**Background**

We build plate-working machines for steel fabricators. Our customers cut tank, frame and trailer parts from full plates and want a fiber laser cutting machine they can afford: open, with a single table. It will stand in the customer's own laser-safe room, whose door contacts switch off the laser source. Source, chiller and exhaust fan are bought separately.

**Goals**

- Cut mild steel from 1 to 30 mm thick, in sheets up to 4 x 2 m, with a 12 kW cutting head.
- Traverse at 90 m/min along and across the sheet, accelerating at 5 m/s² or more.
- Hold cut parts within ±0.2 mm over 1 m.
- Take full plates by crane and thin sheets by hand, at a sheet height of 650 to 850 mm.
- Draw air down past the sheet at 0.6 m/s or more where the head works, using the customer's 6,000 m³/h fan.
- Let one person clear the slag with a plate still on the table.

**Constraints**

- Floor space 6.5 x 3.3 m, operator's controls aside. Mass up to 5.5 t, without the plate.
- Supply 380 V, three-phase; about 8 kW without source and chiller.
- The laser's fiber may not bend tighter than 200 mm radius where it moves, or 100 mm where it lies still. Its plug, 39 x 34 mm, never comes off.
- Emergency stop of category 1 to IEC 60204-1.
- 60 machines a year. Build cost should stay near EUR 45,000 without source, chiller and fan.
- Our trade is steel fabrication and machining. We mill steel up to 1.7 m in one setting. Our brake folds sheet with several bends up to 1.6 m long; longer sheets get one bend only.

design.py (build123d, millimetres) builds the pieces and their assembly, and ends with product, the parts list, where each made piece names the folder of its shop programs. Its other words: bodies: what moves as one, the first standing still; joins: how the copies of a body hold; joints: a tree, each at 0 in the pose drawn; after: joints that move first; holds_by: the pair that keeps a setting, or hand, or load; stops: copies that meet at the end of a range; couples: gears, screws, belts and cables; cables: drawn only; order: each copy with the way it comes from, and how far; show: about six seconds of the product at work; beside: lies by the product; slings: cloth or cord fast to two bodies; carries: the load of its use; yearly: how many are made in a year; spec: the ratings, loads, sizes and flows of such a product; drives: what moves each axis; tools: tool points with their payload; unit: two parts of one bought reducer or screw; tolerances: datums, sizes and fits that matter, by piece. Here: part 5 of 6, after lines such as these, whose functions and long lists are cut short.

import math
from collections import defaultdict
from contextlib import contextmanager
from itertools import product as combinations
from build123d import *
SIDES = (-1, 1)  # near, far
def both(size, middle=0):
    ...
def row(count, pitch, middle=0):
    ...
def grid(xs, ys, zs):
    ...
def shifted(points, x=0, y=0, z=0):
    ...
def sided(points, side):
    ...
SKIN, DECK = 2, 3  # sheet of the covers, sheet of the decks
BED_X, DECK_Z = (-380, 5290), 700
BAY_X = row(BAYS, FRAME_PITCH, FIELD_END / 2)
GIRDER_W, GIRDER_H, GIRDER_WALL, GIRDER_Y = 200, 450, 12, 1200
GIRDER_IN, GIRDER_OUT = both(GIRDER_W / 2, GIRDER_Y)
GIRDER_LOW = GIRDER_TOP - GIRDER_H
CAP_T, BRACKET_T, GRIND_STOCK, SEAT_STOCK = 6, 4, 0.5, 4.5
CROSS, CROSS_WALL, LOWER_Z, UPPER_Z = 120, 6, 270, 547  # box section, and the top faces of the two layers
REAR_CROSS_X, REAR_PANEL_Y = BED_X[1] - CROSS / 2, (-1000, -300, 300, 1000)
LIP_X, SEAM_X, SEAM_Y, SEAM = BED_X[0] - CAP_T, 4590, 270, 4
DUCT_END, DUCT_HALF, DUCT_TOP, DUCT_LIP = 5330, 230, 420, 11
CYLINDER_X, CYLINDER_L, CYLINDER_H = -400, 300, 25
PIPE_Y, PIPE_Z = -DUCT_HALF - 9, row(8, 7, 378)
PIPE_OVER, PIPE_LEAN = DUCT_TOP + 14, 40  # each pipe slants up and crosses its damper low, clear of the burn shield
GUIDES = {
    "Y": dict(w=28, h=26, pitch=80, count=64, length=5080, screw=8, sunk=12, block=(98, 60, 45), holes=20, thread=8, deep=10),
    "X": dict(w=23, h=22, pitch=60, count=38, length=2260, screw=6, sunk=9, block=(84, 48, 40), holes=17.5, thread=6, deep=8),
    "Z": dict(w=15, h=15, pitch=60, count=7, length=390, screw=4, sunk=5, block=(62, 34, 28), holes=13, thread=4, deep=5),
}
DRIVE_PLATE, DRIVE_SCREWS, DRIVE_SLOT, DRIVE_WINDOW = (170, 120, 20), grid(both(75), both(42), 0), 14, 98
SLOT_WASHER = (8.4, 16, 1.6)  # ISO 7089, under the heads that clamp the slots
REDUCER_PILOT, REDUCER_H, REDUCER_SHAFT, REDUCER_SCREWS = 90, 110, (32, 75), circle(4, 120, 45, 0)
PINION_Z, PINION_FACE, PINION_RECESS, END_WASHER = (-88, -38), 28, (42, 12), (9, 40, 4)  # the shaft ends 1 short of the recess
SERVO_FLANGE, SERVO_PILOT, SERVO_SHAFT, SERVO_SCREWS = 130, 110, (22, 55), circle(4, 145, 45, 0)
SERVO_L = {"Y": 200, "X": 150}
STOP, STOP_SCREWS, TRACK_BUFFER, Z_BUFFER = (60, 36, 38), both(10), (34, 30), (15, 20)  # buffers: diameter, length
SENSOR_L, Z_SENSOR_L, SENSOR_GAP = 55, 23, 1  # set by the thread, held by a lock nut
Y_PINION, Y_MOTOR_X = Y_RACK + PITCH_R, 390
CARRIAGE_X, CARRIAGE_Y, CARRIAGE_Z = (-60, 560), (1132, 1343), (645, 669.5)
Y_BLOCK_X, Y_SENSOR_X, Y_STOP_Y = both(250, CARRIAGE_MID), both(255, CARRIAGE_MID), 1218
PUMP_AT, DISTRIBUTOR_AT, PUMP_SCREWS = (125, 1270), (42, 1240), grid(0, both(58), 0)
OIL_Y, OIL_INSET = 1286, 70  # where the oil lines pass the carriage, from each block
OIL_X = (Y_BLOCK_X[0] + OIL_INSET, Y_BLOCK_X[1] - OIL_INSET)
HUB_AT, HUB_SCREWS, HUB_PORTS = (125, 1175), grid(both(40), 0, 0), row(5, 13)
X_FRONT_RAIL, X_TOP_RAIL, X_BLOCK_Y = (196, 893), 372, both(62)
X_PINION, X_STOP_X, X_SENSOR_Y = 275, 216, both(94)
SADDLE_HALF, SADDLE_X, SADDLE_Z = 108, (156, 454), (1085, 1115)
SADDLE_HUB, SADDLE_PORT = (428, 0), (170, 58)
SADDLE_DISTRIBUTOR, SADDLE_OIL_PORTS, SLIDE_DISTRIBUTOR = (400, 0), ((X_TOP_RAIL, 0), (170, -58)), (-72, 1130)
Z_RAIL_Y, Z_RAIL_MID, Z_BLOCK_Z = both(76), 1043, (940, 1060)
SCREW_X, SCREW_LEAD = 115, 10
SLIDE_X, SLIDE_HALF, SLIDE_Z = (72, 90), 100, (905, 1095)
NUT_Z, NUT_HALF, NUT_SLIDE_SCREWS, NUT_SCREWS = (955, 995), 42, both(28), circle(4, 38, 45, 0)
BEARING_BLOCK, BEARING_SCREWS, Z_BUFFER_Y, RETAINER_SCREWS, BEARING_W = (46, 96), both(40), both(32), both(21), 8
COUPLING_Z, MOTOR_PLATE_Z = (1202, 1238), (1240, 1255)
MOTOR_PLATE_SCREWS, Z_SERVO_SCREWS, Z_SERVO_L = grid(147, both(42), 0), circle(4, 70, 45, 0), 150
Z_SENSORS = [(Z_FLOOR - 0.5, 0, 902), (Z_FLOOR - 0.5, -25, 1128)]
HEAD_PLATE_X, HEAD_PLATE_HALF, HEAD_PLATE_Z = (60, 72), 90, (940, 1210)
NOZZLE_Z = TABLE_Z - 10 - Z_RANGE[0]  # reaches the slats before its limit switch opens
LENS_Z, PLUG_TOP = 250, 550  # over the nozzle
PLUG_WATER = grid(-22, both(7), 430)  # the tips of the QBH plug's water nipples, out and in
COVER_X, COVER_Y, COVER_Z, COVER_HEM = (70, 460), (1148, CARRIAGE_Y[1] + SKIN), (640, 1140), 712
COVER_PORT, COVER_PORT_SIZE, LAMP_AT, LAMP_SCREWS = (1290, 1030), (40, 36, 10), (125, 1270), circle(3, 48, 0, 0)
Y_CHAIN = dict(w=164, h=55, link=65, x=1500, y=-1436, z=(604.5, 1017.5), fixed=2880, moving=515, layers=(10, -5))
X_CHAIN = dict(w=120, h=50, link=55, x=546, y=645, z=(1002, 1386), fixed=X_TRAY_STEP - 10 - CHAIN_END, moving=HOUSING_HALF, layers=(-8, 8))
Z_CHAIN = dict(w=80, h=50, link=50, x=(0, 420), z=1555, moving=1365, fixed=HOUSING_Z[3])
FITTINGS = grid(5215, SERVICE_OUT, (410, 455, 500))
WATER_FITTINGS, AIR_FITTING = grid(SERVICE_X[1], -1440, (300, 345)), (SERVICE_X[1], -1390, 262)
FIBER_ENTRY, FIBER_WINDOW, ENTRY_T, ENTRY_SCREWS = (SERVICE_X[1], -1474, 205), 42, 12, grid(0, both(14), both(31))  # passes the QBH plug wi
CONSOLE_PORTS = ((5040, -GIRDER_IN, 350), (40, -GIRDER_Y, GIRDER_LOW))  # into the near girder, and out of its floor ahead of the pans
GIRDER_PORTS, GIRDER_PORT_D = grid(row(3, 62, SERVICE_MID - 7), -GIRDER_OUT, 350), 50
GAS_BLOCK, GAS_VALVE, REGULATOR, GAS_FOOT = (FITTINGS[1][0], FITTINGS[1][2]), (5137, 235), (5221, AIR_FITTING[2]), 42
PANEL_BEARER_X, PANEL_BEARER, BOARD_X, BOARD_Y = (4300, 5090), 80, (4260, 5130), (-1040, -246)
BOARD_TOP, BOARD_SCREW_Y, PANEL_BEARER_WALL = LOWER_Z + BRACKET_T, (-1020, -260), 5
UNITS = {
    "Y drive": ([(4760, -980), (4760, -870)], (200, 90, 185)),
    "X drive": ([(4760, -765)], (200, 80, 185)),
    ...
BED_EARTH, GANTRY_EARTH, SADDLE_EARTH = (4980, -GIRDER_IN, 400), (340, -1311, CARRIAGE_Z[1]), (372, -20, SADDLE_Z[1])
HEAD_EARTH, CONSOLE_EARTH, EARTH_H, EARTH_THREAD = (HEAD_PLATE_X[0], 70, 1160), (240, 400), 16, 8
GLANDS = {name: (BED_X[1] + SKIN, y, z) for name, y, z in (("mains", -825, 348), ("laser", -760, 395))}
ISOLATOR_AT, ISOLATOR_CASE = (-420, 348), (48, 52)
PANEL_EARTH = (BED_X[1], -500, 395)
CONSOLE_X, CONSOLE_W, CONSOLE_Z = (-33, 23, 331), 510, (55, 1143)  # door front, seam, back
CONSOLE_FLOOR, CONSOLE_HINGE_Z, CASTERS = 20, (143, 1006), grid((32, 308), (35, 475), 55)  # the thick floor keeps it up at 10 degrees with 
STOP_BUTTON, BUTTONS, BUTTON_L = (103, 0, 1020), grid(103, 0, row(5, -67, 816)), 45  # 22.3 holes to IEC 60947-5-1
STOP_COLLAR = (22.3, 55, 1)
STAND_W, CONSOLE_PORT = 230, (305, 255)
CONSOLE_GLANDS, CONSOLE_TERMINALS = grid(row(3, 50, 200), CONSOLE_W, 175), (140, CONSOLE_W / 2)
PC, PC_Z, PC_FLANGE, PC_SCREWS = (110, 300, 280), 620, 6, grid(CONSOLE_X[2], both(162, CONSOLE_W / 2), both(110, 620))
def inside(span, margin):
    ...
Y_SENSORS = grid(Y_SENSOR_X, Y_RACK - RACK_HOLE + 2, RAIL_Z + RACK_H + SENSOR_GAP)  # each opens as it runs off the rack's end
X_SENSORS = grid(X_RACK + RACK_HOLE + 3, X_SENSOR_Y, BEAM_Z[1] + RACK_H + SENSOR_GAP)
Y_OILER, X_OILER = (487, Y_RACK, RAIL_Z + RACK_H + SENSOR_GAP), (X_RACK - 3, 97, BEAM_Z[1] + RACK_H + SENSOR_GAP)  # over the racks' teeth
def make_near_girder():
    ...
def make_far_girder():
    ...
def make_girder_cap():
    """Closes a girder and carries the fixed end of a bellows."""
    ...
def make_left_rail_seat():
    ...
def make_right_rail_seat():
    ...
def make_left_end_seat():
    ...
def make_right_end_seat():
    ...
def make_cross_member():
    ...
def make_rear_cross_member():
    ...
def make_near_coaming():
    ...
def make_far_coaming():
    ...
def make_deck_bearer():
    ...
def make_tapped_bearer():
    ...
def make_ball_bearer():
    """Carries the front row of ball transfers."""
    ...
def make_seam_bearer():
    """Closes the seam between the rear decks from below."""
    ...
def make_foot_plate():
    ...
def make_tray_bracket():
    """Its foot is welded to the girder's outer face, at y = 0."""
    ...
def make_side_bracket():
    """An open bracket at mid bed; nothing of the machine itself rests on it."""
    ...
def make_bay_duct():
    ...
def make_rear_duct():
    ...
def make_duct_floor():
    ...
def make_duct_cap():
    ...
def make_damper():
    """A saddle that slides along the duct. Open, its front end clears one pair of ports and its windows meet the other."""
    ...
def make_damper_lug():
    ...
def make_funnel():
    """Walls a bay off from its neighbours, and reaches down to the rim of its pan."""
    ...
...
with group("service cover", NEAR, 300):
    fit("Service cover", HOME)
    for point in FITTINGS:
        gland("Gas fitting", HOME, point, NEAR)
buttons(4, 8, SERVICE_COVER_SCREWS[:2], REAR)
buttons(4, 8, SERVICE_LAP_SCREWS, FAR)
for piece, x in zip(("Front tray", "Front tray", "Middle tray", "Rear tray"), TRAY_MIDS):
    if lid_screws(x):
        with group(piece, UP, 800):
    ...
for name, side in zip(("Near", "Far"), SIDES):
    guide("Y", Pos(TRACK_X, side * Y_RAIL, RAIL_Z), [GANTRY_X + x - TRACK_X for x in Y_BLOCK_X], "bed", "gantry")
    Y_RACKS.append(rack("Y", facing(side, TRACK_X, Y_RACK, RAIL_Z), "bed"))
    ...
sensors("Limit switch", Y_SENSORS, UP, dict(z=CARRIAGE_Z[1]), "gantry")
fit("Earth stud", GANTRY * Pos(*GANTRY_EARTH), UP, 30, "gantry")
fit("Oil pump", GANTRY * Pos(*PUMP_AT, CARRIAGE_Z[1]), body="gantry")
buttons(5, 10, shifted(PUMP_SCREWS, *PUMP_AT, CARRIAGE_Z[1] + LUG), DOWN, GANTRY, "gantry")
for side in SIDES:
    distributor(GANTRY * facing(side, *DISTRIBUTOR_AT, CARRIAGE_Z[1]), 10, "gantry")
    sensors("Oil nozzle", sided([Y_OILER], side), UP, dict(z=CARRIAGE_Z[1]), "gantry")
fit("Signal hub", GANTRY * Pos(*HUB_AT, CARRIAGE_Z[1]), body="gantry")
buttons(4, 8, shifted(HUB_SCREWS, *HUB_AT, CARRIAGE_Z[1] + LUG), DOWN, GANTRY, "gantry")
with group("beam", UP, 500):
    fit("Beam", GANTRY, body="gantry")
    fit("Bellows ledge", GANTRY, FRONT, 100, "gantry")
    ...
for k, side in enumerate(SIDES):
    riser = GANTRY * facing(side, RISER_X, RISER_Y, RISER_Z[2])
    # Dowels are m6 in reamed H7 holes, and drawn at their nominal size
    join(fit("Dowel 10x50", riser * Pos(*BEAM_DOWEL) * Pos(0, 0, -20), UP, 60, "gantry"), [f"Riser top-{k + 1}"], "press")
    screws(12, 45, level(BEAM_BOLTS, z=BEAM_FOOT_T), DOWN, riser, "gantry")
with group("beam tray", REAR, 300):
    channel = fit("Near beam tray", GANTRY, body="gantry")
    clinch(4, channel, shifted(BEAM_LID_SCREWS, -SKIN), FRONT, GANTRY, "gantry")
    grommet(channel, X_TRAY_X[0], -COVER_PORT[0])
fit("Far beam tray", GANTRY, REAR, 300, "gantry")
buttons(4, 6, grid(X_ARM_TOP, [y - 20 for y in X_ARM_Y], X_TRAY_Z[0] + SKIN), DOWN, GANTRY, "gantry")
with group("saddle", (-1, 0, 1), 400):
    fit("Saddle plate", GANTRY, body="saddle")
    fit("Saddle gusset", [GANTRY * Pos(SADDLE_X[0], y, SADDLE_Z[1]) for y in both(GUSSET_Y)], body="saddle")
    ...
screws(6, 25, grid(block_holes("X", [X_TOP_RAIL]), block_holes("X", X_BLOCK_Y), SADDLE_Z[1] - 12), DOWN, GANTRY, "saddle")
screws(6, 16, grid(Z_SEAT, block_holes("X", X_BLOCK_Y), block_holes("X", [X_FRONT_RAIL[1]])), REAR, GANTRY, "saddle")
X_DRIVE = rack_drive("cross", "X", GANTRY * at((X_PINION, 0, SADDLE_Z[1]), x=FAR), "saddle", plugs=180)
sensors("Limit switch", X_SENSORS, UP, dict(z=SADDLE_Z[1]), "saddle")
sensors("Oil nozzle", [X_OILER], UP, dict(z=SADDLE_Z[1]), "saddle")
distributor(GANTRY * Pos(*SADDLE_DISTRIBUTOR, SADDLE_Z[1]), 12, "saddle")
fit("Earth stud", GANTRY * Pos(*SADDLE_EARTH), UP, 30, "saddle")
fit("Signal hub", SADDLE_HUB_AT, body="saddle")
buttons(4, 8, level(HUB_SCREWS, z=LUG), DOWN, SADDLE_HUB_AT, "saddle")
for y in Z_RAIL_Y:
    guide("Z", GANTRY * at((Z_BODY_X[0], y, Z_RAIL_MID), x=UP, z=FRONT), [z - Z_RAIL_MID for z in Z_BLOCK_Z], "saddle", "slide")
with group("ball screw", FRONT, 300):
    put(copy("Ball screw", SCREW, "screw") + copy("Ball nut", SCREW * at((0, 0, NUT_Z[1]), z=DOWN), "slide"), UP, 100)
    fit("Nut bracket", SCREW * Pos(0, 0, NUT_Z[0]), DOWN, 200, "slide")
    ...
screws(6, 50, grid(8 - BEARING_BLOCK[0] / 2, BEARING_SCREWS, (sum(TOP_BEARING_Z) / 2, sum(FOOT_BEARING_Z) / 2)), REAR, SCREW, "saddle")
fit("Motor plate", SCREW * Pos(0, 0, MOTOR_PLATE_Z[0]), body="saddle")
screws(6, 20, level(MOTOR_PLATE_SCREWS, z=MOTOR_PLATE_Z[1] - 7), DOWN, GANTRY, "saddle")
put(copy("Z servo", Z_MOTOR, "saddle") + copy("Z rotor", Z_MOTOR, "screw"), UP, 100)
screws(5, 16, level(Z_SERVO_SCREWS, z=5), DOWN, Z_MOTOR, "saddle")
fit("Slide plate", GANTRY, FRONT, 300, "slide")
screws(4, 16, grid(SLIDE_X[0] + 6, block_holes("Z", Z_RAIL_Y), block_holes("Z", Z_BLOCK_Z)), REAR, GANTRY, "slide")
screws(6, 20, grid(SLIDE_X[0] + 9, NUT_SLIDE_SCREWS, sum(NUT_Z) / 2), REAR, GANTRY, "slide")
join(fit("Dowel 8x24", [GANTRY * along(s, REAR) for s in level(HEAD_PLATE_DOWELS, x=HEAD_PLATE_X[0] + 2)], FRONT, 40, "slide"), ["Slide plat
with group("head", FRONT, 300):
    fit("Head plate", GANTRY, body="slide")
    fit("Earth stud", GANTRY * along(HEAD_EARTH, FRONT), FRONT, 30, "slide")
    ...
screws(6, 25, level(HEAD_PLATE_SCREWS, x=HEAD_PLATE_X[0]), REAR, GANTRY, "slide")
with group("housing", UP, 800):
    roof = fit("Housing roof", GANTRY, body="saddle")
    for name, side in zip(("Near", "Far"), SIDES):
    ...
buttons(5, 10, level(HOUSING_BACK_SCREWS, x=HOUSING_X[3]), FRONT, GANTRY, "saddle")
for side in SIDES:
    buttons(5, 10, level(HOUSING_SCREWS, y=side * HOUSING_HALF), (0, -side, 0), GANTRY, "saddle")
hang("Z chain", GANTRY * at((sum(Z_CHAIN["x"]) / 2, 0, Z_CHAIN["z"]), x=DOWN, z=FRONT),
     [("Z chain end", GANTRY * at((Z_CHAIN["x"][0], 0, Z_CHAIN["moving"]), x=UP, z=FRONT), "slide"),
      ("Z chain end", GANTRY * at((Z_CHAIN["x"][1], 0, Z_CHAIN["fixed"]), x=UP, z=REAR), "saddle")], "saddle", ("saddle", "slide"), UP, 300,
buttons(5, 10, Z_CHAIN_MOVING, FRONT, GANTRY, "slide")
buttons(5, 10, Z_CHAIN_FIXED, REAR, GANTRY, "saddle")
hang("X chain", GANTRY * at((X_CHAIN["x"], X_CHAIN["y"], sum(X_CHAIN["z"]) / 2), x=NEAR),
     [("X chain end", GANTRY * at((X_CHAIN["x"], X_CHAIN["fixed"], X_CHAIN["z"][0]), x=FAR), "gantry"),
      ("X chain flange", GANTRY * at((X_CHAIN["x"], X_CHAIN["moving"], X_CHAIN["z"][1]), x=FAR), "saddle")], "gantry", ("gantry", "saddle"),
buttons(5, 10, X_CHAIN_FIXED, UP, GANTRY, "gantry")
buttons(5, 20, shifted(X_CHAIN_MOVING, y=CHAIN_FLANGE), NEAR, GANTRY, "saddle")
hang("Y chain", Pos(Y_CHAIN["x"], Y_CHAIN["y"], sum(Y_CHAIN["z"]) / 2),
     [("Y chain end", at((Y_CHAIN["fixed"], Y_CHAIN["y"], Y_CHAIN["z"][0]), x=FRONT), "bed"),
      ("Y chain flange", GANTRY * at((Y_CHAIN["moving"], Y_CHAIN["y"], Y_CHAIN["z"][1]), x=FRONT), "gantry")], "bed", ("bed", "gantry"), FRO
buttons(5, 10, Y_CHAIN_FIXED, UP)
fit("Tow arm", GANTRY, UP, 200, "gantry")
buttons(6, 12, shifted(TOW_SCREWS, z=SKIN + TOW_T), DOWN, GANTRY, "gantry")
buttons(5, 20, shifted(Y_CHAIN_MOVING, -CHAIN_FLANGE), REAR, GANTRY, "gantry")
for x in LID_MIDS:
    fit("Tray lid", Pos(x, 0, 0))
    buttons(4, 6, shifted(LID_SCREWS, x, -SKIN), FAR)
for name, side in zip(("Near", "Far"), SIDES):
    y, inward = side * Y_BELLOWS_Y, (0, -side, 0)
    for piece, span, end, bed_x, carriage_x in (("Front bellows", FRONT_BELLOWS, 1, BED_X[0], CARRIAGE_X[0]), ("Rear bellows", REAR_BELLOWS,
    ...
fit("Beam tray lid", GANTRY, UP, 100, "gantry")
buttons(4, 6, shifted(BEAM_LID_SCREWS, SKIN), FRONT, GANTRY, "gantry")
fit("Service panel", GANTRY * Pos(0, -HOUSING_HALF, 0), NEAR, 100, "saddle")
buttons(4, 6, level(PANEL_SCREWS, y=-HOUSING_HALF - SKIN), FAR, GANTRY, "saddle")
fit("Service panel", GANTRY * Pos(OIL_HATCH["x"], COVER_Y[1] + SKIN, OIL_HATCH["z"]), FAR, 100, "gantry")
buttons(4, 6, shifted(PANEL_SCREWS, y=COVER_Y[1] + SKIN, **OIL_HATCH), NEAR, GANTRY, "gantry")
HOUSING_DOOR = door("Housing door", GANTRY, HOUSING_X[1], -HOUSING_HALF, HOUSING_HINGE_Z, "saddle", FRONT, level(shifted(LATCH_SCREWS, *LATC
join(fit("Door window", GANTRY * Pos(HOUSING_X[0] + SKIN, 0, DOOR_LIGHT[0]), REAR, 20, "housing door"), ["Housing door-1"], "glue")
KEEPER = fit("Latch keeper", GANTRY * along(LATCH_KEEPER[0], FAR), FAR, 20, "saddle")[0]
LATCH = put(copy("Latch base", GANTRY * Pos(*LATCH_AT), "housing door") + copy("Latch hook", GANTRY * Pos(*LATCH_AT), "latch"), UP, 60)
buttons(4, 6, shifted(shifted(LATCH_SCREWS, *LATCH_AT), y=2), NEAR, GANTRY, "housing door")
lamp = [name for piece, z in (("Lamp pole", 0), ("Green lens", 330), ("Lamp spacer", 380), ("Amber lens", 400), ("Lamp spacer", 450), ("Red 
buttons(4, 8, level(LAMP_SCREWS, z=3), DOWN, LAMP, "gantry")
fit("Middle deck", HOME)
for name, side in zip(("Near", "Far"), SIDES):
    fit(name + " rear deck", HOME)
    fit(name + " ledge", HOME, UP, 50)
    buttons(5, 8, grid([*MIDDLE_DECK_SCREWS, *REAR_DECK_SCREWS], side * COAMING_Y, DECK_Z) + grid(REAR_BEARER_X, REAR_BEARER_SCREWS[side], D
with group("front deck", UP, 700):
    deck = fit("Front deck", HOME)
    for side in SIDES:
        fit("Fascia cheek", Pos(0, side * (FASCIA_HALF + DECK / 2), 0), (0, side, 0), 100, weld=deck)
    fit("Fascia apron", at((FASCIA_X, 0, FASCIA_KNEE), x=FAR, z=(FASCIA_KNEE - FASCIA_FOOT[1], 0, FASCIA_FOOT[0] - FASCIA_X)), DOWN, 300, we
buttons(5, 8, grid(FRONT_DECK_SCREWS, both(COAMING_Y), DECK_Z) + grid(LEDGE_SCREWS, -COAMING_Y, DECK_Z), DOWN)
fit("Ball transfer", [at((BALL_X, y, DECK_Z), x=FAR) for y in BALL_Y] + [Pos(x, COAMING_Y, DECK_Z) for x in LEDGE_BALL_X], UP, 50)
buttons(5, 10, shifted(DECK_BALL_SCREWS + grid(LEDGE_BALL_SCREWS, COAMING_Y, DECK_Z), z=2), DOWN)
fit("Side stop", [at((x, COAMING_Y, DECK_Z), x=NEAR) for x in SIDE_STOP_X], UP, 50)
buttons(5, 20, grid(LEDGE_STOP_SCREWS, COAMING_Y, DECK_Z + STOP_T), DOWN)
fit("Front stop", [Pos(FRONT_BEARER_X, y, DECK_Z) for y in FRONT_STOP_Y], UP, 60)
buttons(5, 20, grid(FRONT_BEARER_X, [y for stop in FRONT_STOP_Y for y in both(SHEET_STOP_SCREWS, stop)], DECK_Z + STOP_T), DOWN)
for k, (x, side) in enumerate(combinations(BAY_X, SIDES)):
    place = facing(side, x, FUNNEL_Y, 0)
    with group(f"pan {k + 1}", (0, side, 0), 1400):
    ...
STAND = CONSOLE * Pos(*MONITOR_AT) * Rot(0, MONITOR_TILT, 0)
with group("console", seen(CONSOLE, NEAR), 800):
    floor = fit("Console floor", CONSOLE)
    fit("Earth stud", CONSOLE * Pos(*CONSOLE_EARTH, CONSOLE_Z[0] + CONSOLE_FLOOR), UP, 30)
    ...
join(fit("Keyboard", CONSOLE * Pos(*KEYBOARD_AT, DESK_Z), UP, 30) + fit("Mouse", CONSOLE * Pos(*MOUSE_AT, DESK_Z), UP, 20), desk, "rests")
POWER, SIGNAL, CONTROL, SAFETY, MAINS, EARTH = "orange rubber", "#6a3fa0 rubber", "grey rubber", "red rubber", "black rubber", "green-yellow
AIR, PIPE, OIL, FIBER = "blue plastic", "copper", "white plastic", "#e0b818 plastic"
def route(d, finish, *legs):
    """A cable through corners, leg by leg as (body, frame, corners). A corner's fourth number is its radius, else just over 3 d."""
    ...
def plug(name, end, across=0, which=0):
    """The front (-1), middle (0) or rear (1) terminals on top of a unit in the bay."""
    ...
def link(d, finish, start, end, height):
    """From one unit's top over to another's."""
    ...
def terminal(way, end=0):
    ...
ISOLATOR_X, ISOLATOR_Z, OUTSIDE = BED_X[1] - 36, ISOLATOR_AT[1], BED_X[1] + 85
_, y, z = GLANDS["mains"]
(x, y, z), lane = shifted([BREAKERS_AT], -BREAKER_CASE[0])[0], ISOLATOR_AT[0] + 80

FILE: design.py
route(12, MAINS, ("bed", HOME, [(ISOLATOR_X, ISOLATOR_AT[0] + ISOLATOR_CASE[0] / 2, ISOLATOR_Z), (ISOLATOR_X, lane, ISOLATOR_Z), *grid(x - 42, (lane, y + 45), z - 35), (x, y + 45, z - 35)]))
for d, across, end, height in ((12, 45, plug("Line filter", -1), 530), (7, 10, plug("Power supply", -1, -20), 518), (7, -15, terminal(22, -1), 470),
                               (7, -40, terminal(12, 1), 460), (7, -60, plug("Z drive", -1, 15), 510)):
    route(d, MAINS, ("bed", HOME, [(x, y + across, z + 37), *grid(x - 75, y + across, (z + 37, height)), (*end[:2], height), end]))
link(12, MAINS, plug("Line filter", 1), plug("Contactor", 1), 410)
link(12, MAINS, plug("Contactor", -1), plug("Contactor", 1, which=1), 410)
link(12, MAINS, plug("Contactor", -1, which=1), terminal(15), 515)
STUD = [(BED_EARTH[0], BED_EARTH[1] + EARTH_H + y, BED_EARTH[2]) for y in (0, 30)]
route(4, EARTH, ("bed", HOME, [(ISOLATOR_X, ISOLATOR_AT[0], ISOLATOR_Z + ISOLATOR_CASE[0] / 2), (ISOLATOR_X, ISOLATOR_AT[0], 410), (5110, -520, 410), (5110, -1000, 410), (5070, *STUD[1][1:]), *STUD[::-1]]))
route(4, EARTH, ("bed", HOME, [(ISOLATOR_X, ISOLATOR_AT[0] - ISOLATOR_CASE[0] / 2, ISOLATOR_Z), *grid(ISOLATOR_X, PANEL_EARTH[1], (ISOLATOR_Z, PANEL_EARTH[2])), *shifted([PANEL_EARTH], -EARTH_H)]))
route(4, EARTH, ("bed", HOME, [*STUD, (*terminal(0, 1)[:2], BED_EARTH[2]), terminal(0, 1)]))
route(4, EARTH, ("bed", HOME, [terminal(23), (*terminal(23)[:2], 345), (BOARD_X[1] - 20, terminal(23)[1], 345), (BOARD_X[1] - 20, terminal(23)[1], BOARD_TOP)]))
DRIVES = [("Y drive", 0), ("Y drive", 1), ("X drive", 0), ("Z drive", 0)]
for k, (name, which) in enumerate(DRIVES):
    if name != "Z drive":
        link(11, MAINS, terminal(4 * k, -1), plug(name, -1, 15, which), 500)
    link(6, SAFETY, plug("Safety relay", 1, 8 * k - 12), plug(name, -1, -15, which), 480)  # quick stop and safe torque off
    link(5, SIGNAL, plug(name, 0, 8, which), plug(*((DRIVES[k + 1][0], 0, -8, DRIVES[k + 1][1]) if k < 3 else ("Motion controller", 1, -45))), 478)
for which in (0, 1):
    link(4, SAFETY, plug("Safety relay", -1, 12 * which - 6), plug("Contactor", 0, 0, which), 420)
for k, load in enumerate([plug("Safety relay", 0), plug("Motion controller", 1, -15), plug("Output board", -1, -63)]):
    link(5, "blue rubber", plug("Power supply", 1, 20 * k - 20), load, 430)
link(7, CONTROL, plug("Motion controller", 1, 15), plug("Output board", -1, 0), 360)
link(5, CONTROL, plug("Output board", 1, -53), plug("Contactor", 1, 12, 1), 470)  # brake
link(5, CONTROL, plug("Contactor", -1, 12, 1), plug("Z drive", 1), 475)
link(6, CONTROL, plug("Motion controller", -1, 45), plug("Valve island", -1), 370)
link(5, SAFETY, terminal(19, -1), plug("Safety relay", 0, 8), 535)
link(7, CONTROL, terminal(18, -1), plug("Motion controller", 0, 15), 510)
link(6, CONTROL, terminal(21, -1), plug("Output board", 1, 38), 395)
_, y, z = GLANDS["laser"]
route(11, CONTROL, ("bed", HOME, [terminal(6, 1), (*terminal(6, 1)[:2], z), (5150, y, z), (BED_X[1] + 30, y, z)]))
route(4, "blue rubber", ("bed", HOME, [plug("Power supply", 0), (*plug("Power supply", 0)[:2], 470), (5100, -600, 470), (5100, -600, 400), (BED_X[1] - 25, -600, 400)]))

# Through the carriers: diameter, finish, start, girder port with the place in it, layer, and lane in the Y and in the X carrier
TRUNK = {
    "near motor": (11, POWER, plug("Y drive", 1, -20), (0, 8, -10), 0, 50, None),
    "near encoder": (7, SIGNAL, plug("Y drive", 1, 20), (1, 8, -12), 0, 39, None),
    "far encoder": (7, SIGNAL, plug("Y drive", 1, 20, 1), (1, -2, -14), 0, 30, None),
    "gantry hub": (8, CONTROL, terminal(9, 1), (1, -12, 8), 0, 21, None),
    "far motor": (11, POWER, plug("Y drive", 1, -20, 1), (0, -6, -10), 0, 10, None),
    "X motor": (11, POWER, plug("X drive", 1, -20), (0, 10, 5), 0, -3, 30),
    "X encoder": (7, SIGNAL, plug("X drive", 1, 20), (1, -12, -8), 0, -14, 16),
    "Z motor": (8, POWER, plug("Z drive", 1, -12), (0, -4, 5), 0, -23, 4),
    "Z encoder": (7, SIGNAL, plug("Z drive", 1, 12), (1, 8, 0), 0, -33, -8),
    "saddle hub": (8, CONTROL, plug("Motion controller", 1, 45), (1, -4, 0), 0, -43, -22),
    "oil": (4, OIL, None, None, 0, None, 44),
    "gantry earth": (4, EARTH, terminal(2, 1), (0, -8, 16), 1, 48, None),
    "head": (9, MAINS, plug("Motion controller", -1, 0), (1, 0, 13), 1, 30, 20),
    "earth": (4, EARTH, terminal(1, 1), (0, 4, 16), 1, 20, 10),
    "water in": (8, AIR, WATER_FITTINGS[0], None, 1, 8, 0),
    "water out": (8, "red plastic", WATER_FITTINGS[1], None, 1, -4, -11),
    "gas": (12, AIR, None, None, 1, -22, -25),
    "fiber": (13, FIBER, FIBER_ENTRY, None, 1, -46, 46),
}
GAS_Y, FIBER_BEND = -GIRDER_OUT - BRACKET_T, 100  # the fiber's least radius at rest; in the carriers it moves on 200 and more
Y_LOOP, X_LOOP, Z_LOOP = loop_radius(Y_CHAIN["z"]), loop_radius(X_CHAIN["z"]), loop_radius(Z_CHAIN["x"])
BOX_LANE, BOX_FAN, HOUSING_LEVEL = 577, 0.84, 1306


def to_gantry(name):
    """Up the service box, along the tray, round the Y carrier, out through its flange, and a quarter turn toward the beam tray."""
    d, _, start, port, layer, across, _ = TRUNK[name]
    lift, y, bend = Y_CHAIN["layers"][layer], Y_CHAIN["y"] + across, [FIBER_BEND] * (name == "fiber")
    radius, low, high = Y_LOOP + lift, Y_CHAIN["z"][0] - lift, Y_CHAIN["z"][1] + lift
    if port:
        x, z = GIRDER_PORTS[port[0]][0] + port[1], GIRDER_PORTS[port[0]][2] + port[2]
        top, drop = (585 if start[0] > SEAM_X else 522) + port[2], min(x, REAR_CROSS_X - CROSS / 2 - d)
        bay = [start, (*start[:2], top), (drop, min(start[1], -760), top), (drop, min(start[1], -760), z), (x, 30 - GIRDER_IN, z), (x, y, z)]
    elif start:
        x = start[0] - {"water in": 58, "water out": 47, "fiber": 115}[name]
        bay = [(start[0] + (45 if bend else -22), *start[1:]), (x, *start[1:], *bend)]
    else:
        x = GAS_VALVE[0] - 12
        bay = [(x, GAS_Y - 48, GAS_VALVE[1]), (x, y, GAS_VALVE[1])]
    bay += [(x, y, low, *bend)] + [(Y_CHAIN["x"] - radius, y, z, radius) for z in (low, high)]
    turn = BOX_LANE - BOX_FAN * across
    return [("bed", HOME, bay), ("gantry", GANTRY, [(turn, y, high, max(turn - Y_CHAIN["moving"], 3.1 * d))])], turn, high


def x_loop(name):
    """In at the X carrier's fixed end, and round it."""
    x, lift = X_CHAIN["x"] - TRUNK[name][6], X_CHAIN["layers"][TRUNK[name][4]]
    low, high, radius = X_CHAIN["z"][0] - lift, X_CHAIN["z"][1] + lift, X_LOOP + lift
    return [(x, X_CHAIN["fixed"] - 120, low, FIBER_BEND)] + [(x, X_CHAIN["y"] + radius, z, radius) for z in (low, high)], x, high


def to_saddle(name, level=HOUSING_LEVEL, y=30):
    """Along the beam tray, round the X carrier, through its flange into the housing, and down to a level there."""
    (legs, turn, z), (loop, x, high) = to_gantry(name), x_loop(name)
    return legs + [("gantry", GANTRY, [(turn, -950, z), (x, -600, z), *loop]), ("saddle", GANTRY, [(x, y + 60, high), (x, y, level)])], x


def run(name, legs, body, corners):
    route(*TRUNK[name][:2], *legs, (body, GANTRY, corners))


def beside_carrier(name):
    """To the far cover's port, in the gap between the X carrier and the tray's front wall."""
    x, floor, (y, z) = FAR_RUNS[name]
    return [(x, -650, floor), (x, 1130, floor), (x, 1230, z), (x, y, z)]


Y_MOTOR_Z, X_MOTOR_Z = CARRIAGE_Z[1] + DRIVE_PLATE[2] + REDUCER_H, SADDLE_Z[1] + DRIVE_PLATE[2] + REDUCER_H
PLUG_Y, HUB_TOP = Y_PINION + SERVO_FLANGE / 2 + 7, 28
FAR_RUNS = {  # lane and height in the beam tray, and place in the cover's port
    "encoder": (472.5, 984, (PLUG_Y, 1024)), "oil": (482, 983, (1303, 1019)), "hub": (480.5, 991, (1302, 1029)), "motor": (474.5, 1000, (PLUG_Y, 1038)),
}
for kind, reach, cross, (height, size) in zip(("motor", "encoder"), (63, 49), (-1040, -1230), servo_plugs(SERVO_L["Y"], 28)):
    for name, side in zip(("near " + kind, "far " + kind), SIDES):
        (legs, x, high), (lane, _, (_, z)), y = to_gantry(name), FAR_RUNS[kind], side * PLUG_Y
        way = [(x, cross, high), (lane, cross + 190, high), *beside_carrier(kind)] if side > 0 else [(x, y, z)]
        run(name, legs, "gantry", way + [*grid(Y_MOTOR_X - reach, y, (z, Y_MOTOR_Z + height)), (Y_MOTOR_X - size / 2, y, Y_MOTOR_Z + height)])
(legs, x, high), (lane, _, (y, z)) = to_gantry("gantry hub"), FAR_RUNS["hub"]
run("gantry hub", legs, "gantry", [(x, -1190, high), (lane, -990, high), *beside_carrier("hub"), (312, y, z), (312, 1320, 745), (178, 1320, 745), (178, 1225, 745),
                                   *grid(HUB_AT[0] + HUB_PORTS[4], HUB_AT[1], (745, CARRIAGE_Z[1] + HUB_TOP))])
for name, (height, size), y in zip(("X motor", "X encoder"), servo_plugs(SERVO_L["X"], 28), (-50, -62)):
    legs, x = to_saddle(name)
    end = X_PINION + SERVO_FLANGE / 2 + 7
    run(name, legs, "saddle", [*grid((x, 455), y, HOUSING_LEVEL), *grid((end + 48, end), y, X_MOTOR_Z + height), (end, -size / 2, X_MOTOR_Z + height)])
for name, (height, _), y in zip(("Z motor", "Z encoder"), servo_plugs(Z_SERVO_L, 16), (-78, -88)):
    legs, x = to_saddle(name)
    run(name, legs, "saddle", [*grid((x, 400), y, HOUSING_LEVEL), *grid((250, SCREW_X), y, MOTOR_PLATE_Z[1] + height), (SCREW_X, -45, MOTOR_PLATE_Z[1] + height)])
legs, x = to_saddle("saddle hub")
run("saddle hub", legs, "saddle", [*grid((x, SADDLE_HUB[0]), -99, HOUSING_LEVEL), (SADDLE_HUB[0], -99, 1260), *grid(*SADDLE_HUB, (1200, SADDLE_Z[1] + HUB_TOP))])
PLUG_OUT, PLUG_IN = shifted(PLUG_WATER, z=NOZZLE_Z)
HEAD_RUNS = {  # level in the housing, lane in the Z carrier, and the way down the head
    "gas": (1355, (12, -28), [(-12, -28, 1265), (0, -98, 1150), (0, -98, NOZZLE_Z + 150), (0, -60, NOZZLE_Z + 150)]),
    "head": (1335, (-6, 29), [(6, 29, 1270), (38, 34, 1190), (38, 34, NOZZLE_Z + 368)]),
    "water in": (1355, (12, 30), [(-12, 30, 1280), (-58, PLUG_IN[1], 1250), (-58, *PLUG_IN[1:]), PLUG_IN]),
    "water out": (1355, (12, 19), [(-12, 19, 1240), (18, 90, 1150), (18, 90, NOZZLE_Z + 325), (18, 64, NOZZLE_Z + 325)]),
}


def arch(out, y):
    radius = Z_LOOP + out
    return [(x, y, Z_CHAIN["z"] + radius, radius) for x in (Z_CHAIN["x"][1] + out, Z_CHAIN["x"][0] - out)]


for name, (height, (out, y), down) in HEAD_RUNS.items():
    legs, _ = to_saddle(name, height, y)
    run(name, legs + [("saddle", GANTRY, [(Z_CHAIN["x"][1] + out, y, height), *arch(out, y)])], "slide", down)
# The cooling water runs through the fiber plug, and from there through the head
route(8, AIR, ("slide", GANTRY, [PLUG_OUT, *grid(-55, PLUG_OUT[1], (PLUG_OUT[2], 1155)), *grid(-18, 90, (1155, NOZZLE_Z + 325)), (-18, 64, NOZZLE_Z + 325)]))


def lay_fiber(foot=(411, -28)):
    """It crosses the beam tray under the other lines, and slants through the housing to gain room for its turn up into the arch."""
    (legs, turn, z), (loop, x, high) = to_gantry("fiber"), x_loop("fiber")
    tray = [(*corner, FIBER_BEND) for corner in ((turn, -1250, z), (turn, -980, 990), (x, -640, 985))]
    radius = math.hypot(*foot) / 2
    housing = [(x, 83, high, FIBER_BEND), (*foot, high, FIBER_BEND)] + [(*xy, Z_CHAIN["z"] + radius, radius) for xy in (foot, (0, 0))]
    run("fiber", legs + [("gantry", GANTRY, tray + loop), ("saddle", GANTRY, housing)], "slide", [(0, 0, NOZZLE_Z + PLUG_TOP)])


lay_fiber()

# Earth to gantry, saddle and head
legs, x, _ = to_gantry("gantry earth")
run("gantry earth", legs, "gantry", [*grid((x, 440), -1301, 1021), (*GANTRY_EARTH[:2], 1021), *shifted([GANTRY_EARTH], z=EARTH_H)])
(legs, x), stud = to_saddle("earth", 1330, -40), shifted([SADDLE_EARTH], z=EARTH_H)
run("earth", legs, "saddle", [(440, -40, 1330), (*SADDLE_EARTH[:2], 1290), *stud])
route(4, EARTH, ("saddle", GANTRY, [*stud, (*SADDLE_EARTH[:2], 1200), (Z_CHAIN["x"][1] - 12, 17, 1300), *arch(-12, 17)]),
      ("slide", GANTRY, [(12, 17, 1355), *grid(20, 40, (1325, 1270)), (20, HEAD_EARTH[1], 1220), (20, *HEAD_EARTH[1:]), (HEAD_EARTH[0] - EARTH_H, *HEAD_EARTH[1:])]))

# Switches, lamp and pump to their hubs
PORTS = [(HUB_AT[0] + x, HUB_AT[1], CARRIAGE_Z[1] + HUB_TOP) for x in HUB_PORTS]
for (x, y, z), port in zip(Y_SENSORS, PORTS):
    route(3.5, CONTROL, ("gantry", GANTRY, [(x, y, z + SENSOR_L), (x, y, 700), (x + 45 * (x < 0) - 45 * (x > 0), 1143, 700), (port[0], 1143, 700 + 30 * (x > 0)), (*port[:2], 730), port]))
route(5, CONTROL, ("gantry", GANTRY, [(*PUMP_AT, CARRIAGE_Z[1] + 150), (*PUMP_AT, 860), (*PORTS[2][:2], 860), PORTS[2]]))
route(5, CONTROL, ("gantry", GANTRY, [(*LAMP_AT, COVER_Z[1] + 200), (*LAMP_AT, 1000), (*PORTS[3][:2], 900), PORTS[3]]))
PORTS = [(SADDLE_HUB[0], SADDLE_HUB[1] + y, SADDLE_Z[1] + HUB_TOP) for y in HUB_PORTS]
for (x, y, z), port in zip(X_SENSORS, PORTS[::4]):
    route(3.5, CONTROL, ("saddle", GANTRY, [(x, y, z + SENSOR_L), (x, y, 1170), (*port[:2], 1170), port]))
(x, _, low), (_, y, high) = shifted(Z_SENSORS, Z_SENSOR_L)
route(3.5, CONTROL, ("saddle", GANTRY, [(x, 0, low), *grid(x + 11, 0, (low, 950)), (*SADDLE_PORT, 1050), (*SADDLE_PORT, 1180), (350, 72, 1180), (*PORTS[3][:2], 1180), PORTS[3]]))
route(3.5, CONTROL, ("saddle", GANTRY, [(x, y, high), (x + 11, y, high), (x + 11, y, 1180), (215, -70, 1180), (350, -72, 1180), (*PORTS[1][:2], 1180), PORTS[1]]))

# Oil: pump > far distributor, and > near distributor > saddle distributor > slide distributor; they meter it to all twelve blocks, the three racks and the ball nut
OIL_Z, OIL_LANE, BLOCK_Z, OIL_TOP = CARRIAGE_Z[1] + 25, CARRIAGE_Y[1] - 11, CARRIAGE_Z[0] - 10, SADDLE_Z[1] + 35


def oil(body, corners, side=1):
    route(4, OIL, (body, GANTRY, sided(corners, side)))


(x, y), ends = DISTRIBUTOR_AT, inside(Y_BLOCK_X, GUIDES["Y"]["block"][0] / 2)
for side in SIDES:
    feeds = [(x + 12, OIL_Y, OIL_Z)], [*grid(x + 5, (y + 48, OIL_LANE), OIL_Z), (OIL_X[1], OIL_LANE, OIL_Z)]
    for feed, hole, end in zip(feeds, OIL_X, ends):
        oil("gantry", [*feed, *grid(hole, OIL_Y, (OIL_Z, BLOCK_Z)), (end, OIL_Y, BLOCK_Z)], side)
    oil("gantry", [*grid(x - 5, (y + 48, OIL_LANE), OIL_Z + 6), *grid(Y_OILER[0], (OIL_LANE, Y_OILER[1]), OIL_Z + 6), *shifted([Y_OILER], z=SENSOR_L)], side)
oil("gantry", grid((PUMP_AT[0] - 42, x + 12), y + 15, OIL_Z))
lane, floor, port = FAR_RUNS["oil"]
oil("gantry", [*grid(PUMP_AT[0], (PUMP_AT[1] + 48, OIL_LANE), 760), (320, OIL_LANE, 760), (320, *port), *beside_carrier("oil")[:0:-1], (lane, -1130, floor), *grid((lane, 312), -1277, 1036),
               *grid((312, PUMP_AT[0]), -OIL_LANE, 760), *grid(PUMP_AT[0], -y - 15, (760, OIL_Z)), (x + 12, -y - 15, OIL_Z)])
loop, lane, high = x_loop("oil")
route(4, OIL, ("gantry", GANTRY, [(x + 12, 15 - y, OIL_Z), *grid(100, 15 - y, (OIL_Z, 745)), *grid((100, 318), -OIL_LANE, 745), *grid((318, lane), -1277, 1026), (lane, -1230, loop[0][2]), *loop[1:]]),
      ("saddle", GANTRY, [(lane, 90, high), *grid((lane, SADDLE_DISTRIBUTOR[0]), 45, HOUSING_LEVEL), (SADDLE_DISTRIBUTOR[0], 25, OIL_TOP + 50), (SADDLE_DISTRIBUTOR[0], 25, OIL_TOP)]))
x, (top, front), gap = SADDLE_DISTRIBUTOR[0], SADDLE_OIL_PORTS, X_BLOCK_Y[1] - GUIDES["X"]["block"][0] / 2
for side in SIDES:
    oil("saddle", [(x - 12, 3, OIL_TOP - 10), *grid(top[0], 3, (OIL_TOP - 10, SADDLE_Z[0] - 9)), (top[0], gap, SADDLE_Z[0] - 9)], side)
    y = front[1] + 2.5 * side
    oil("saddle", [*grid(x, 5 * side - 35, (OIL_TOP, OIL_TOP + 15)), (340, y, OIL_TOP + 15), *grid(front[0], y, (OIL_TOP + 15, 1000)), *grid(180, side * (gap + 6), (950, X_FRONT_RAIL[1] + 23))])
oil("saddle", [*grid(x, 40, (OIL_TOP, OIL_TOP + 15)), (*X_OILER[:2], OIL_TOP + 15), *shifted([X_OILER], z=SENSOR_L)])
y, z = SLIDE_DISTRIBUTOR
route(4, OIL, ("saddle", GANTRY, [*grid(x, 9, (OIL_TOP, 1250)), (Z_CHAIN["x"][1] - 12, 9, 1330), *arch(-12, 9)]), ("slide", GANTRY, [(12, 9, 1352), *grid(20, -40, (1335, 1268)), *grid(42, y, (1225, z + 48))]))
rim, behind, between, (low, high) = HEAD_PLATE_HALF + 8, HEAD_PLATE_X[1] + 3, SLIDE_X[1] + 6, [v + GUIDES["Z"]["block"][0] / 2 for v in Z_BLOCK_Z]
for height, over, down in (  # round the head plate's near edge, to the Z blocks and the ball nut's flange
        (1110, [(between, -rim)], [(between, -rim, 1005), *grid(between, Z_RAIL_Y[0], (low + 14, low))]),
        (1118, [(between + 4, -rim)], [*grid(between + 4, (-rim, -60), 1015), (between + 4, -19, NUT_Z[1] + 5)]),
        (1126, [(behind, -rim), (between, Z_RAIL_Y[0])], [(between, Z_RAIL_Y[0], high)]),
        (1134, [(behind, -rim), (behind, 60), (between, Z_RAIL_Y[1])], [(between, Z_RAIL_Y[1], high)]),
        (1142, [(behind, -rim), (behind, Z_RAIL_Y[1]), (between, rim)], [(between, rim, 1005), *grid(between, Z_RAIL_Y[1], (low + 14, low))])):
    oil("slide", [(*corner, height) for corner in ((40, y - 12), (40, -rim), *over)] + down)

# Gas and its valves' leads. The dampers have shop air of their own, through the regulator, in copper where sparks fall
for x, y, z in FITTINGS:
    route(12, AIR, ("bed", HOME, [(x, y + 22, z), (x, GAS_Y - 48, z)]))
route(12, AIR, ("bed", HOME, [(GAS_BLOCK[0] - 25, GAS_Y - 13, 410), (GAS_VALVE[0] - 12, GAS_Y - 13, 410), (GAS_VALVE[0] - 12, GAS_Y - 13, GAS_VALVE[1] + 55)]))
(x, y, z), middle = AIR_FITTING, REGULATOR[0]
route(8, AIR, ("bed", HOME, [(x - 22, y, z), (middle, y, z), (middle, GAS_Y - 40, z)]))
for d, finish, start, (x, z), end in ((5, CONTROL, plug("Output board", 1, -23), (5210, 355), GAS_BLOCK[1] - 65), (5, CONTROL, plug("Motion controller", -1, -40), (5166, 330), GAS_VALVE[1] + 55),
                                      (8, AIR, plug("Valve island", 1), (middle, 340), REGULATOR[1] + 45)):
    route(d, finish, ("bed", HOME, [start, (*start[:2], 505), (5140, -560, 505), (5140, -560, z), (5140, -930, z), (x, -1060, z), (x, GAS_Y - 20, z), (x, GAS_Y - 20, end)]))
for k, (x, z) in enumerate(zip((x + CYLINDER_X + port for x in BAY_X for port in (20, CYLINDER_L - 20)), PIPE_Z)):
    start = shifted([plug("Valve island", 0, 8 * (k % 2))], 8 * (k // 2) - 12)[0]
    route(6, PIPE, ("bed", HOME, [start, (*start[:2], z), *grid((4300, x + PIPE_LEAN), PIPE_Y, z), (x, PIPE_Y, PIPE_OVER), *grid(x, (-70, -32), DUCT_TOP + CYLINDER_H)]))

# Console: power, safety circuit and Ethernet run apart, inside the near girder, and reach the floor ahead of the first pan
ROW_TOP, PC_X, ROW_Y = CONSOLE_Z[0] + CONSOLE_FLOOR + UNITS["Terminal row"][1][2], CONSOLE_X[2] - SKIN - PC[0] / 2, row(24, 12, CONSOLE_TERMINALS[1])
for (x, y, z), off, (d, finish, start, end) in zip(CONSOLE_GLANDS, row(3, 12), (
        (9, MAINS, terminal(22, 1), (CONSOLE_TERMINALS[0], ROW_Y[21], ROW_TOP)), (9, CONTROL, terminal(19, 1), (CONSOLE_TERMINALS[0], ROW_Y[7], ROW_TOP)),
        (6.5, SIGNAL, plug("Motion controller", 0), (PC_X, ROW_Y[14], PC_Z - PC[2] / 2)))):
    (inlet, _, height), (outlet, middle, _), floor, top = *CONSOLE_PORTS, GIRDER_LOW + GIRDER_WALL + d / 2 + 1, 530 + off
    bay = [start, (*start[:2], top), *grid(inlet + off, -1030, (top, height)), (inlet + off, middle - off, height)]
    way = [*grid((4800, 220), middle - off, floor), (120, middle - off, floor + 30), *grid(outlet, middle - off, (floor + 30, d / 2))]
    route(d, finish, ("bed", HOME, bay + way), ("bed", CONSOLE, [*grid(x, y + 75, (d / 2, z)), (x, y - 70, z), (*end[:2], z), end]))
for k, (x, _, z) in enumerate([STOP_BUTTON, *BUTTONS]):
    y = ROW_Y[5 - k]
    route(5, SAFETY if k == 0 else CONTROL, ("bed", CONSOLE, [(x, BUTTON_L - STOP_COLLAR[2] * (k == 0), z), (x, y, z), (CONSOLE_TERMINALS[0], y, 300), (CONSOLE_TERMINALS[0], y, ROW_TOP)]))
y = ROW_Y[-1]
route(4, EARTH, ("bed", CONSOLE, [(CONSOLE_TERMINALS[0], y, ROW_TOP), (CONSOLE_TERMINALS[0], y, ROW_TOP + 20), (*CONSOLE_EARTH, ROW_TOP + 20), (*CONSOLE_EARTH, CONSOLE_Z[0] + CONSOLE_FLOOR + EARTH_H)]))
y = ROW_Y[11]
route(7, MAINS, ("bed", CONSOLE, [(PC_X, y, PC_Z - PC[2] / 2), (PC_X, y, 350), (CONSOLE_TERMINALS[0], y, 200), (CONSOLE_TERMINALS[0], y, ROW_TOP)]))
for y in both(3.2):
    route(6, MAINS, ("bed", CONSOLE, [(CONSOLE_PORT[0], CONSOLE_PORT[1] + y, z) for z in (PC_Z + PC[2] / 2, 1250)]), ("bed", STAND, [(40, y, -40), (40, y, 0), (0, y, 0)]))

def placed(piece, shape):
    return [place * shape for place in PLACES[piece]]


if __name__ == "__main__":
    assembly = Compound(children=[
        *placed("Near girder", make_near_girder()),  # Near girder
        *placed("Cross member", make_cross_member()),  # Cross member
        *placed("Rear cross member", make_rear_cross_member()),  # Rear cross member
        *placed("Panel bearer", make_panel_bearer()),  # Panel bearer
        *placed("Far girder", make_far_girder()),  # Far girder
        *placed("Duct floor", make_duct_floor()),  # Duct floor
        *placed("Bay floor", make_bay_floor()),  # Bay floor
        *placed("Bay duct", make_bay_duct()),  # Bay duct
        *placed("Clinch nut M5", clinch_nut(5)),  # Clinch nut M5
        *placed("Rear duct", make_rear_duct()),  # Rear duct
        *placed("Duct cap", make_duct_cap()),  # Duct cap
        *placed("Bulkhead", make_bulkhead()),  # Bulkhead
        *placed("Funnel", make_funnel()),  # Funnel
        *placed("Funnel end", make_funnel_end()),  # Funnel end
        *placed("Near coaming", make_near_coaming()),  # Near coaming
        *placed("Far coaming", make_far_coaming()),  # Far coaming
        *placed("Tapped bearer", make_tapped_bearer()),  # Tapped bearer
        *placed("Deck bearer", make_deck_bearer()),  # Deck bearer
        *placed("Ball bearer", make_ball_bearer()),  # Ball bearer
        *placed("Seam bearer", make_seam_bearer()),  # Seam bearer
        *placed("Left rail seat", make_left_rail_seat()),  # Left rail seat
        *placed("Right rail seat", make_right_rail_seat()),  # Right rail seat
        *placed("Left end seat", make_left_end_seat()),  # Left end seat
        *placed("Right end seat", make_right_end_seat()),  # Right end seat
        *placed("Girder cap", make_girder_cap()),  # Girder cap
        *placed("Foot plate", make_foot_plate()),  # Foot plate
        *placed("Tray bracket", make_tray_bracket()),  # Tray bracket
        *placed("Side bracket", make_side_bracket()),  # Side bracket
        *placed("Foot stud", make_foot_stud()),  # Foot stud
        *placed("Foot pad", make_foot_pad()),  # Foot pad
        *placed("Foot nut", nut(24, 36, 21.5)),  # Foot nut
        *placed("Damper", make_damper()),  # Damper
        *placed("Damper lug", make_damper_lug()),  # Damper lug
        *placed("Cylinder", make_cylinder()),  # Cylinder
        *placed("Piston", make_piston()),  # Piston
        *placed("Rod nut", nut(10, 16, 5)),  # Rod nut
        *placed("Frame tube", make_frame_tube()),  # Frame tube
        *placed("Burn shield", make_burn_shield()),  # Burn shield
        *placed("Slat carrier", make_slat_carrier()),  # Slat carrier
        *placed("Slat", make_slat()),  # Slat
        *placed("Earth stud", make_earth_stud()),  # Earth stud
        *placed("Port grommet", make_port_grommet()),  # Port grommet
        *placed("Mounting panel", make_mounting_panel()),  # Mounting panel
        *placed("Y drive", make_unit("Y drive")),  # Y drive
        *placed("X drive", make_unit("X drive")),  # X drive
        *placed("Z drive", make_unit("Z drive")),  # Z drive
        *placed("Line filter", make_unit("Line filter")),  # Line filter
        *placed("Contactor", make_unit("Contactor")),  # Contactor
        *placed("Safety relay", make_unit("Safety relay")),  # Safety relay
        *placed("Power supply", make_unit("Power supply")),  # Power supply
        *placed("Motion controller", make_unit("Motion controller")),  # Motion controller
        *placed("Valve island", make_unit("Valve island")),  # Valve island
        *placed("Terminal row", make_unit("Terminal row")),  # Terminal row
        *placed("Standoff", make_standoff()),  # Standoff
        *placed("Output board", make_output_board()),  # Output board
        *placed("Rear panel", make_rear_panel()),  # Rear panel
        *placed("Clinch nut M4", clinch_nut(4)),  # Clinch nut M4
        *placed("Clinch nut M6", clinch_nut(6)),  # Clinch nut M6
        *placed("Fan", make_fan()),  # Fan
        *placed("Air filter", make_air_filter()),  # Air filter
        *placed("Breaker box", make_breaker_box()),  # Breaker box
        *placed("Isolator", make_isolator()),  # Isolator
        *placed("Gland", make_gland()),  # Gland
        *placed("Lock nut M20", nut(20, 30, 10)),  # Lock nut M20
        *placed("Water fitting", make_fitting(8)),  # Water fitting
        *placed("Air fitting", make_fitting(8)),  # Air fitting
        *placed("Entry half", make_entry_half()),  # Entry half
        *placed("Service frame", make_service_frame()),  # Service frame
        *placed("Gas block", make_gas_block()),  # Gas block
        *placed("Gas valve", make_gas_valve()),  # Gas valve
        *placed("Air regulator", make_air_regulator()),  # Air regulator
        *placed("Service cover", make_service_cover()),  # Service cover
        *placed("Service side", make_service_side()),  # Service side
        *placed("Gas fitting", make_fitting(12)),  # Gas fitting
        *placed("Front tray", make_front_tray()),  # Front tray
        *placed("Middle tray", make_middle_tray()),  # Middle tray
        *placed("Rear tray", make_rear_tray()),  # Rear tray
        *placed("Y rail", make_rail("Y")),  # Y rail
        *placed("Y block", make_block("Y")),  # Y block
        *placed("Y rack", make_rack("Y")),  # Y rack
        *placed("Stop block", make_stop_block()),  # Stop block
        *placed("Track buffer", buffer(TRACK_BUFFER, 6, 8)),  # Track buffer
        *placed("Riser base", make_riser_base()),  # Riser base
        *placed("Riser tube", make_riser_tube()),  # Riser tube
        *placed("Riser top", make_riser_top()),  # Riser top
        *placed("Near carriage", make_near_carriage()),  # Near carriage
        *placed("Jack block", make_jack_block()),  # Jack block
        *placed("Jack bolt", make_jack_bolt()),  # Jack bolt
        *placed("Jack nut", nut(8, 13, 6.8)),  # Jack nut
        *placed("Drive plate", make_drive_plate()),  # Drive plate
        *placed("Reducer input", make_reducer_input()),  # Reducer input
        *placed("Reducer output", make_reducer_output()),  # Reducer output
        *placed("Reducer", make_reducer()),  # Reducer
        *placed("Y pinion", make_pinion()),  # Y pinion
        *placed("End washer", ring(*END_WASHER)),  # End washer
        *placed("Slot washer", ring(*SLOT_WASHER)),  # Slot washer
        *placed("Y servo", make_servo("Y")),  # Y servo
        *placed("Y rotor", make_rotor("Y")),  # Y rotor
        *placed("Far carriage", make_far_carriage()),  # Far carriage
        *placed("Limit switch", make_sensor(SENSOR_L)),  # Limit switch
        *placed("Sensor nut", nut(8, 13, 4)),  # Sensor nut
        *placed("Oil pump", make_oil_pump()),  # Oil pump
        *placed("Oil distributor", make_oil_distributor()),  # Oil distributor
        *placed("Oil nozzle", ring(2, 8, SENSOR_L)),  # Oil nozzle
        *placed("Signal hub", make_signal_hub()),  # Signal hub
        *placed("Beam", make_beam()),  # Beam
        *placed("Bellows ledge", make_bellows_ledge()),  # Bellows ledge
        *placed("X rail", make_rail("X")),  # X rail
        *placed("X block", make_block("X")),  # X block
        *placed("X rack", make_rack("X")),  # X rack
        *placed("Tray arm", make_tray_arm()),  # Tray arm
        *placed("Rack guard", make_rack_guard()),  # Rack guard
        *placed("Dowel 10x50", pin(10, (0, 50))),  # Dowel 10x50
        *placed("Near beam tray", make_near_beam_tray()),  # Near beam tray
        *placed("Cover grommet", make_cover_grommet()),  # Cover grommet
        *placed("Far beam tray", make_far_beam_tray()),  # Far beam tray
        *placed("Saddle plate", make_saddle_plate()),  # Saddle plate
        *placed("Saddle gusset", make_saddle_gusset()),  # Saddle gusset
        *placed("Z body", make_z_body()),  # Z body
        *placed("Z limit switch", make_sensor(Z_SENSOR_L)),  # Z limit switch
        *placed("X pinion", make_pinion()),  # X pinion
        *placed("X servo", make_servo("X")),  # X servo
        *placed("X rotor", make_rotor("X")),  # X rotor
        *placed("Z rail", make_rail("Z")),  # Z rail
        *placed("Z block", make_block("Z")),  # Z block
        *placed("Ball screw", make_ball_screw()),  # Ball screw
        *placed("Ball nut", make_ball_nut()),  # Ball nut
        *placed("Nut bracket", make_nut_bracket()),  # Nut bracket
        *placed("Top bearing block", make_top_bearing_block()),  # Top bearing block
        *placed("Top outer ring", ring(17.2, 28, BEARING_W)),  # Top outer ring
        *placed("Top inner ring", ring(12, 17.1, BEARING_W)),  # Top inner ring
        *placed("Bearing retainer", make_bearing_retainer()),  # Bearing retainer
        *placed("Z buffer", buffer(Z_BUFFER, 4, 6)),  # Z buffer
        *placed("Bearing nut", make_bearing_nut()),  # Bearing nut
        *placed("Foot bearing block", make_foot_bearing_block()),  # Foot bearing block
        *placed("Foot outer ring", ring(15.2, 26, BEARING_W)),  # Foot outer ring
        *placed("Foot inner ring", ring(10, 15.1, BEARING_W)),  # Foot inner ring
        *placed("Coupling", make_coupling()),  # Coupling
        *placed("Motor plate", make_motor_plate()),  # Motor plate
        *placed("Z servo", make_z_servo()),  # Z servo
        *placed("Z rotor", make_z_rotor()),  # Z rotor
        *placed("Slide plate", make_slide_plate()),  # Slide plate
        *placed("Dowel 8x24", pin(8, (0, 24))),  # Dowel 8x24
        *placed("Head plate", make_head_plate()),  # Head plate
        *placed("Chain lifter", make_chain_lifter()),  # Chain lifter
        *placed("Head body", make_head_body()),  # Head body
        *placed("Sensing cone", make_sensing_cone()),  # Sensing cone
        *placed("Nozzle", make_nozzle()),  # Nozzle
        *placed("Fiber plug", make_fiber_plug()),  # Fiber plug
        *placed("Ceramic ring", make_ceramic_ring()),  # Ceramic ring
        *placed("Focus lens", make_focus_lens()),  # Focus lens
        *placed("Housing roof", make_housing_roof()),  # Housing roof
        *placed("Near housing side", make_near_housing_side()),  # Near housing side
        *placed("Far housing side", make_far_housing_side()),  # Far housing side
        *placed("Housing back", make_housing_back()),  # Housing back
        *placed("Chain post", make_chain_post()),  # Chain post
        *placed("Catch pad", make_catch_pad()),  # Catch pad
        *placed("Housing catch", make_catch("Housing")),  # Housing catch
        *placed("Z chain", make_z_chain()),  # Z chain
        *placed("Z chain end", chain_end(Z_CHAIN)),  # Z chain end
        *placed("X chain", make_x_chain()),  # X chain
        *placed("X chain end", chain_end(X_CHAIN)),  # X chain end
        *placed("X chain flange", chain_flange(X_CHAIN)),  # X chain flange
        *placed("Y chain", make_y_chain()),  # Y chain
        *placed("Y chain end", chain_end(Y_CHAIN)),  # Y chain end
        *placed("Y chain flange", chain_flange(Y_CHAIN)),  # Y chain flange
        *placed("Tow arm", make_tow_arm()),  # Tow arm
        *placed("Tray lid", make_tray_lid()),  # Tray lid
        *placed("Front bellows", make_front_bellows()),  # Front bellows
        *placed("Bed frame", make_bed_frame()),  # Bed frame
        *placed("Carriage frame", make_carriage_frame()),  # Carriage frame
        *placed("Rear bellows", make_rear_bellows()),  # Rear bellows
        *placed("Cover stay", make_cover_stay()),  # Cover stay
        *placed("Port plate", make_port_plate()),  # Port plate
        *placed("Beam bellows", make_beam_bellows()),  # Beam bellows
        *placed("Beam frame", make_beam_frame()),  # Beam frame
        *placed("Riser shield", make_riser_shield()),  # Riser shield
        *placed("Near end cover", make_near_end_cover()),  # Near end cover
        *placed("Near cover top", make_near_cover_top()),  # Near cover top
        *placed("Bellows collar", make_bellows_collar()),  # Bellows collar
        *placed("Chain box", make_chain_box()),  # Chain box
        *placed("Cover window", make_cover_window()),  # Cover window
        *placed("Front low cover", make_front_low_cover()),  # Front low cover
        *placed("Cover rib", make_cover_rib()),  # Cover rib
        *placed("Rear low cover", make_rear_low_cover()),  # Rear low cover
        *placed("Far end cover", make_far_end_cover()),  # Far end cover
        *placed("Far cover top", make_far_cover_top()),  # Far cover top
        *placed("Beam tray lid", make_beam_tray_lid()),  # Beam tray lid
        *placed("Service panel", make_service_panel()),  # Service panel
        *placed("Housing door", make_housing_door()),  # Housing door
        *placed("Fixed leaf", make_fixed_leaf()),  # Fixed leaf
        *placed("Moving leaf", make_moving_leaf()),  # Moving leaf
        *placed("Door window", make_door_window()),  # Door window
        *placed("Latch keeper", make_latch_keeper()),  # Latch keeper
        *placed("Latch base", make_latch_base()),  # Latch base
        *placed("Latch hook", make_latch_hook()),  # Latch hook
        *placed("Lamp pole", make_lamp_pole()),  # Lamp pole
        *placed("Green lens", ring(16, 54, 50)),  # Green lens
        *placed("Lamp spacer", ring(16, 50, 20)),  # Lamp spacer
        *placed("Amber lens", ring(16, 54, 50)),  # Amber lens
        *placed("Red lens", make_lamp_cap()),  # Red lens
        *placed("Middle deck", make_middle_deck()),  # Middle deck
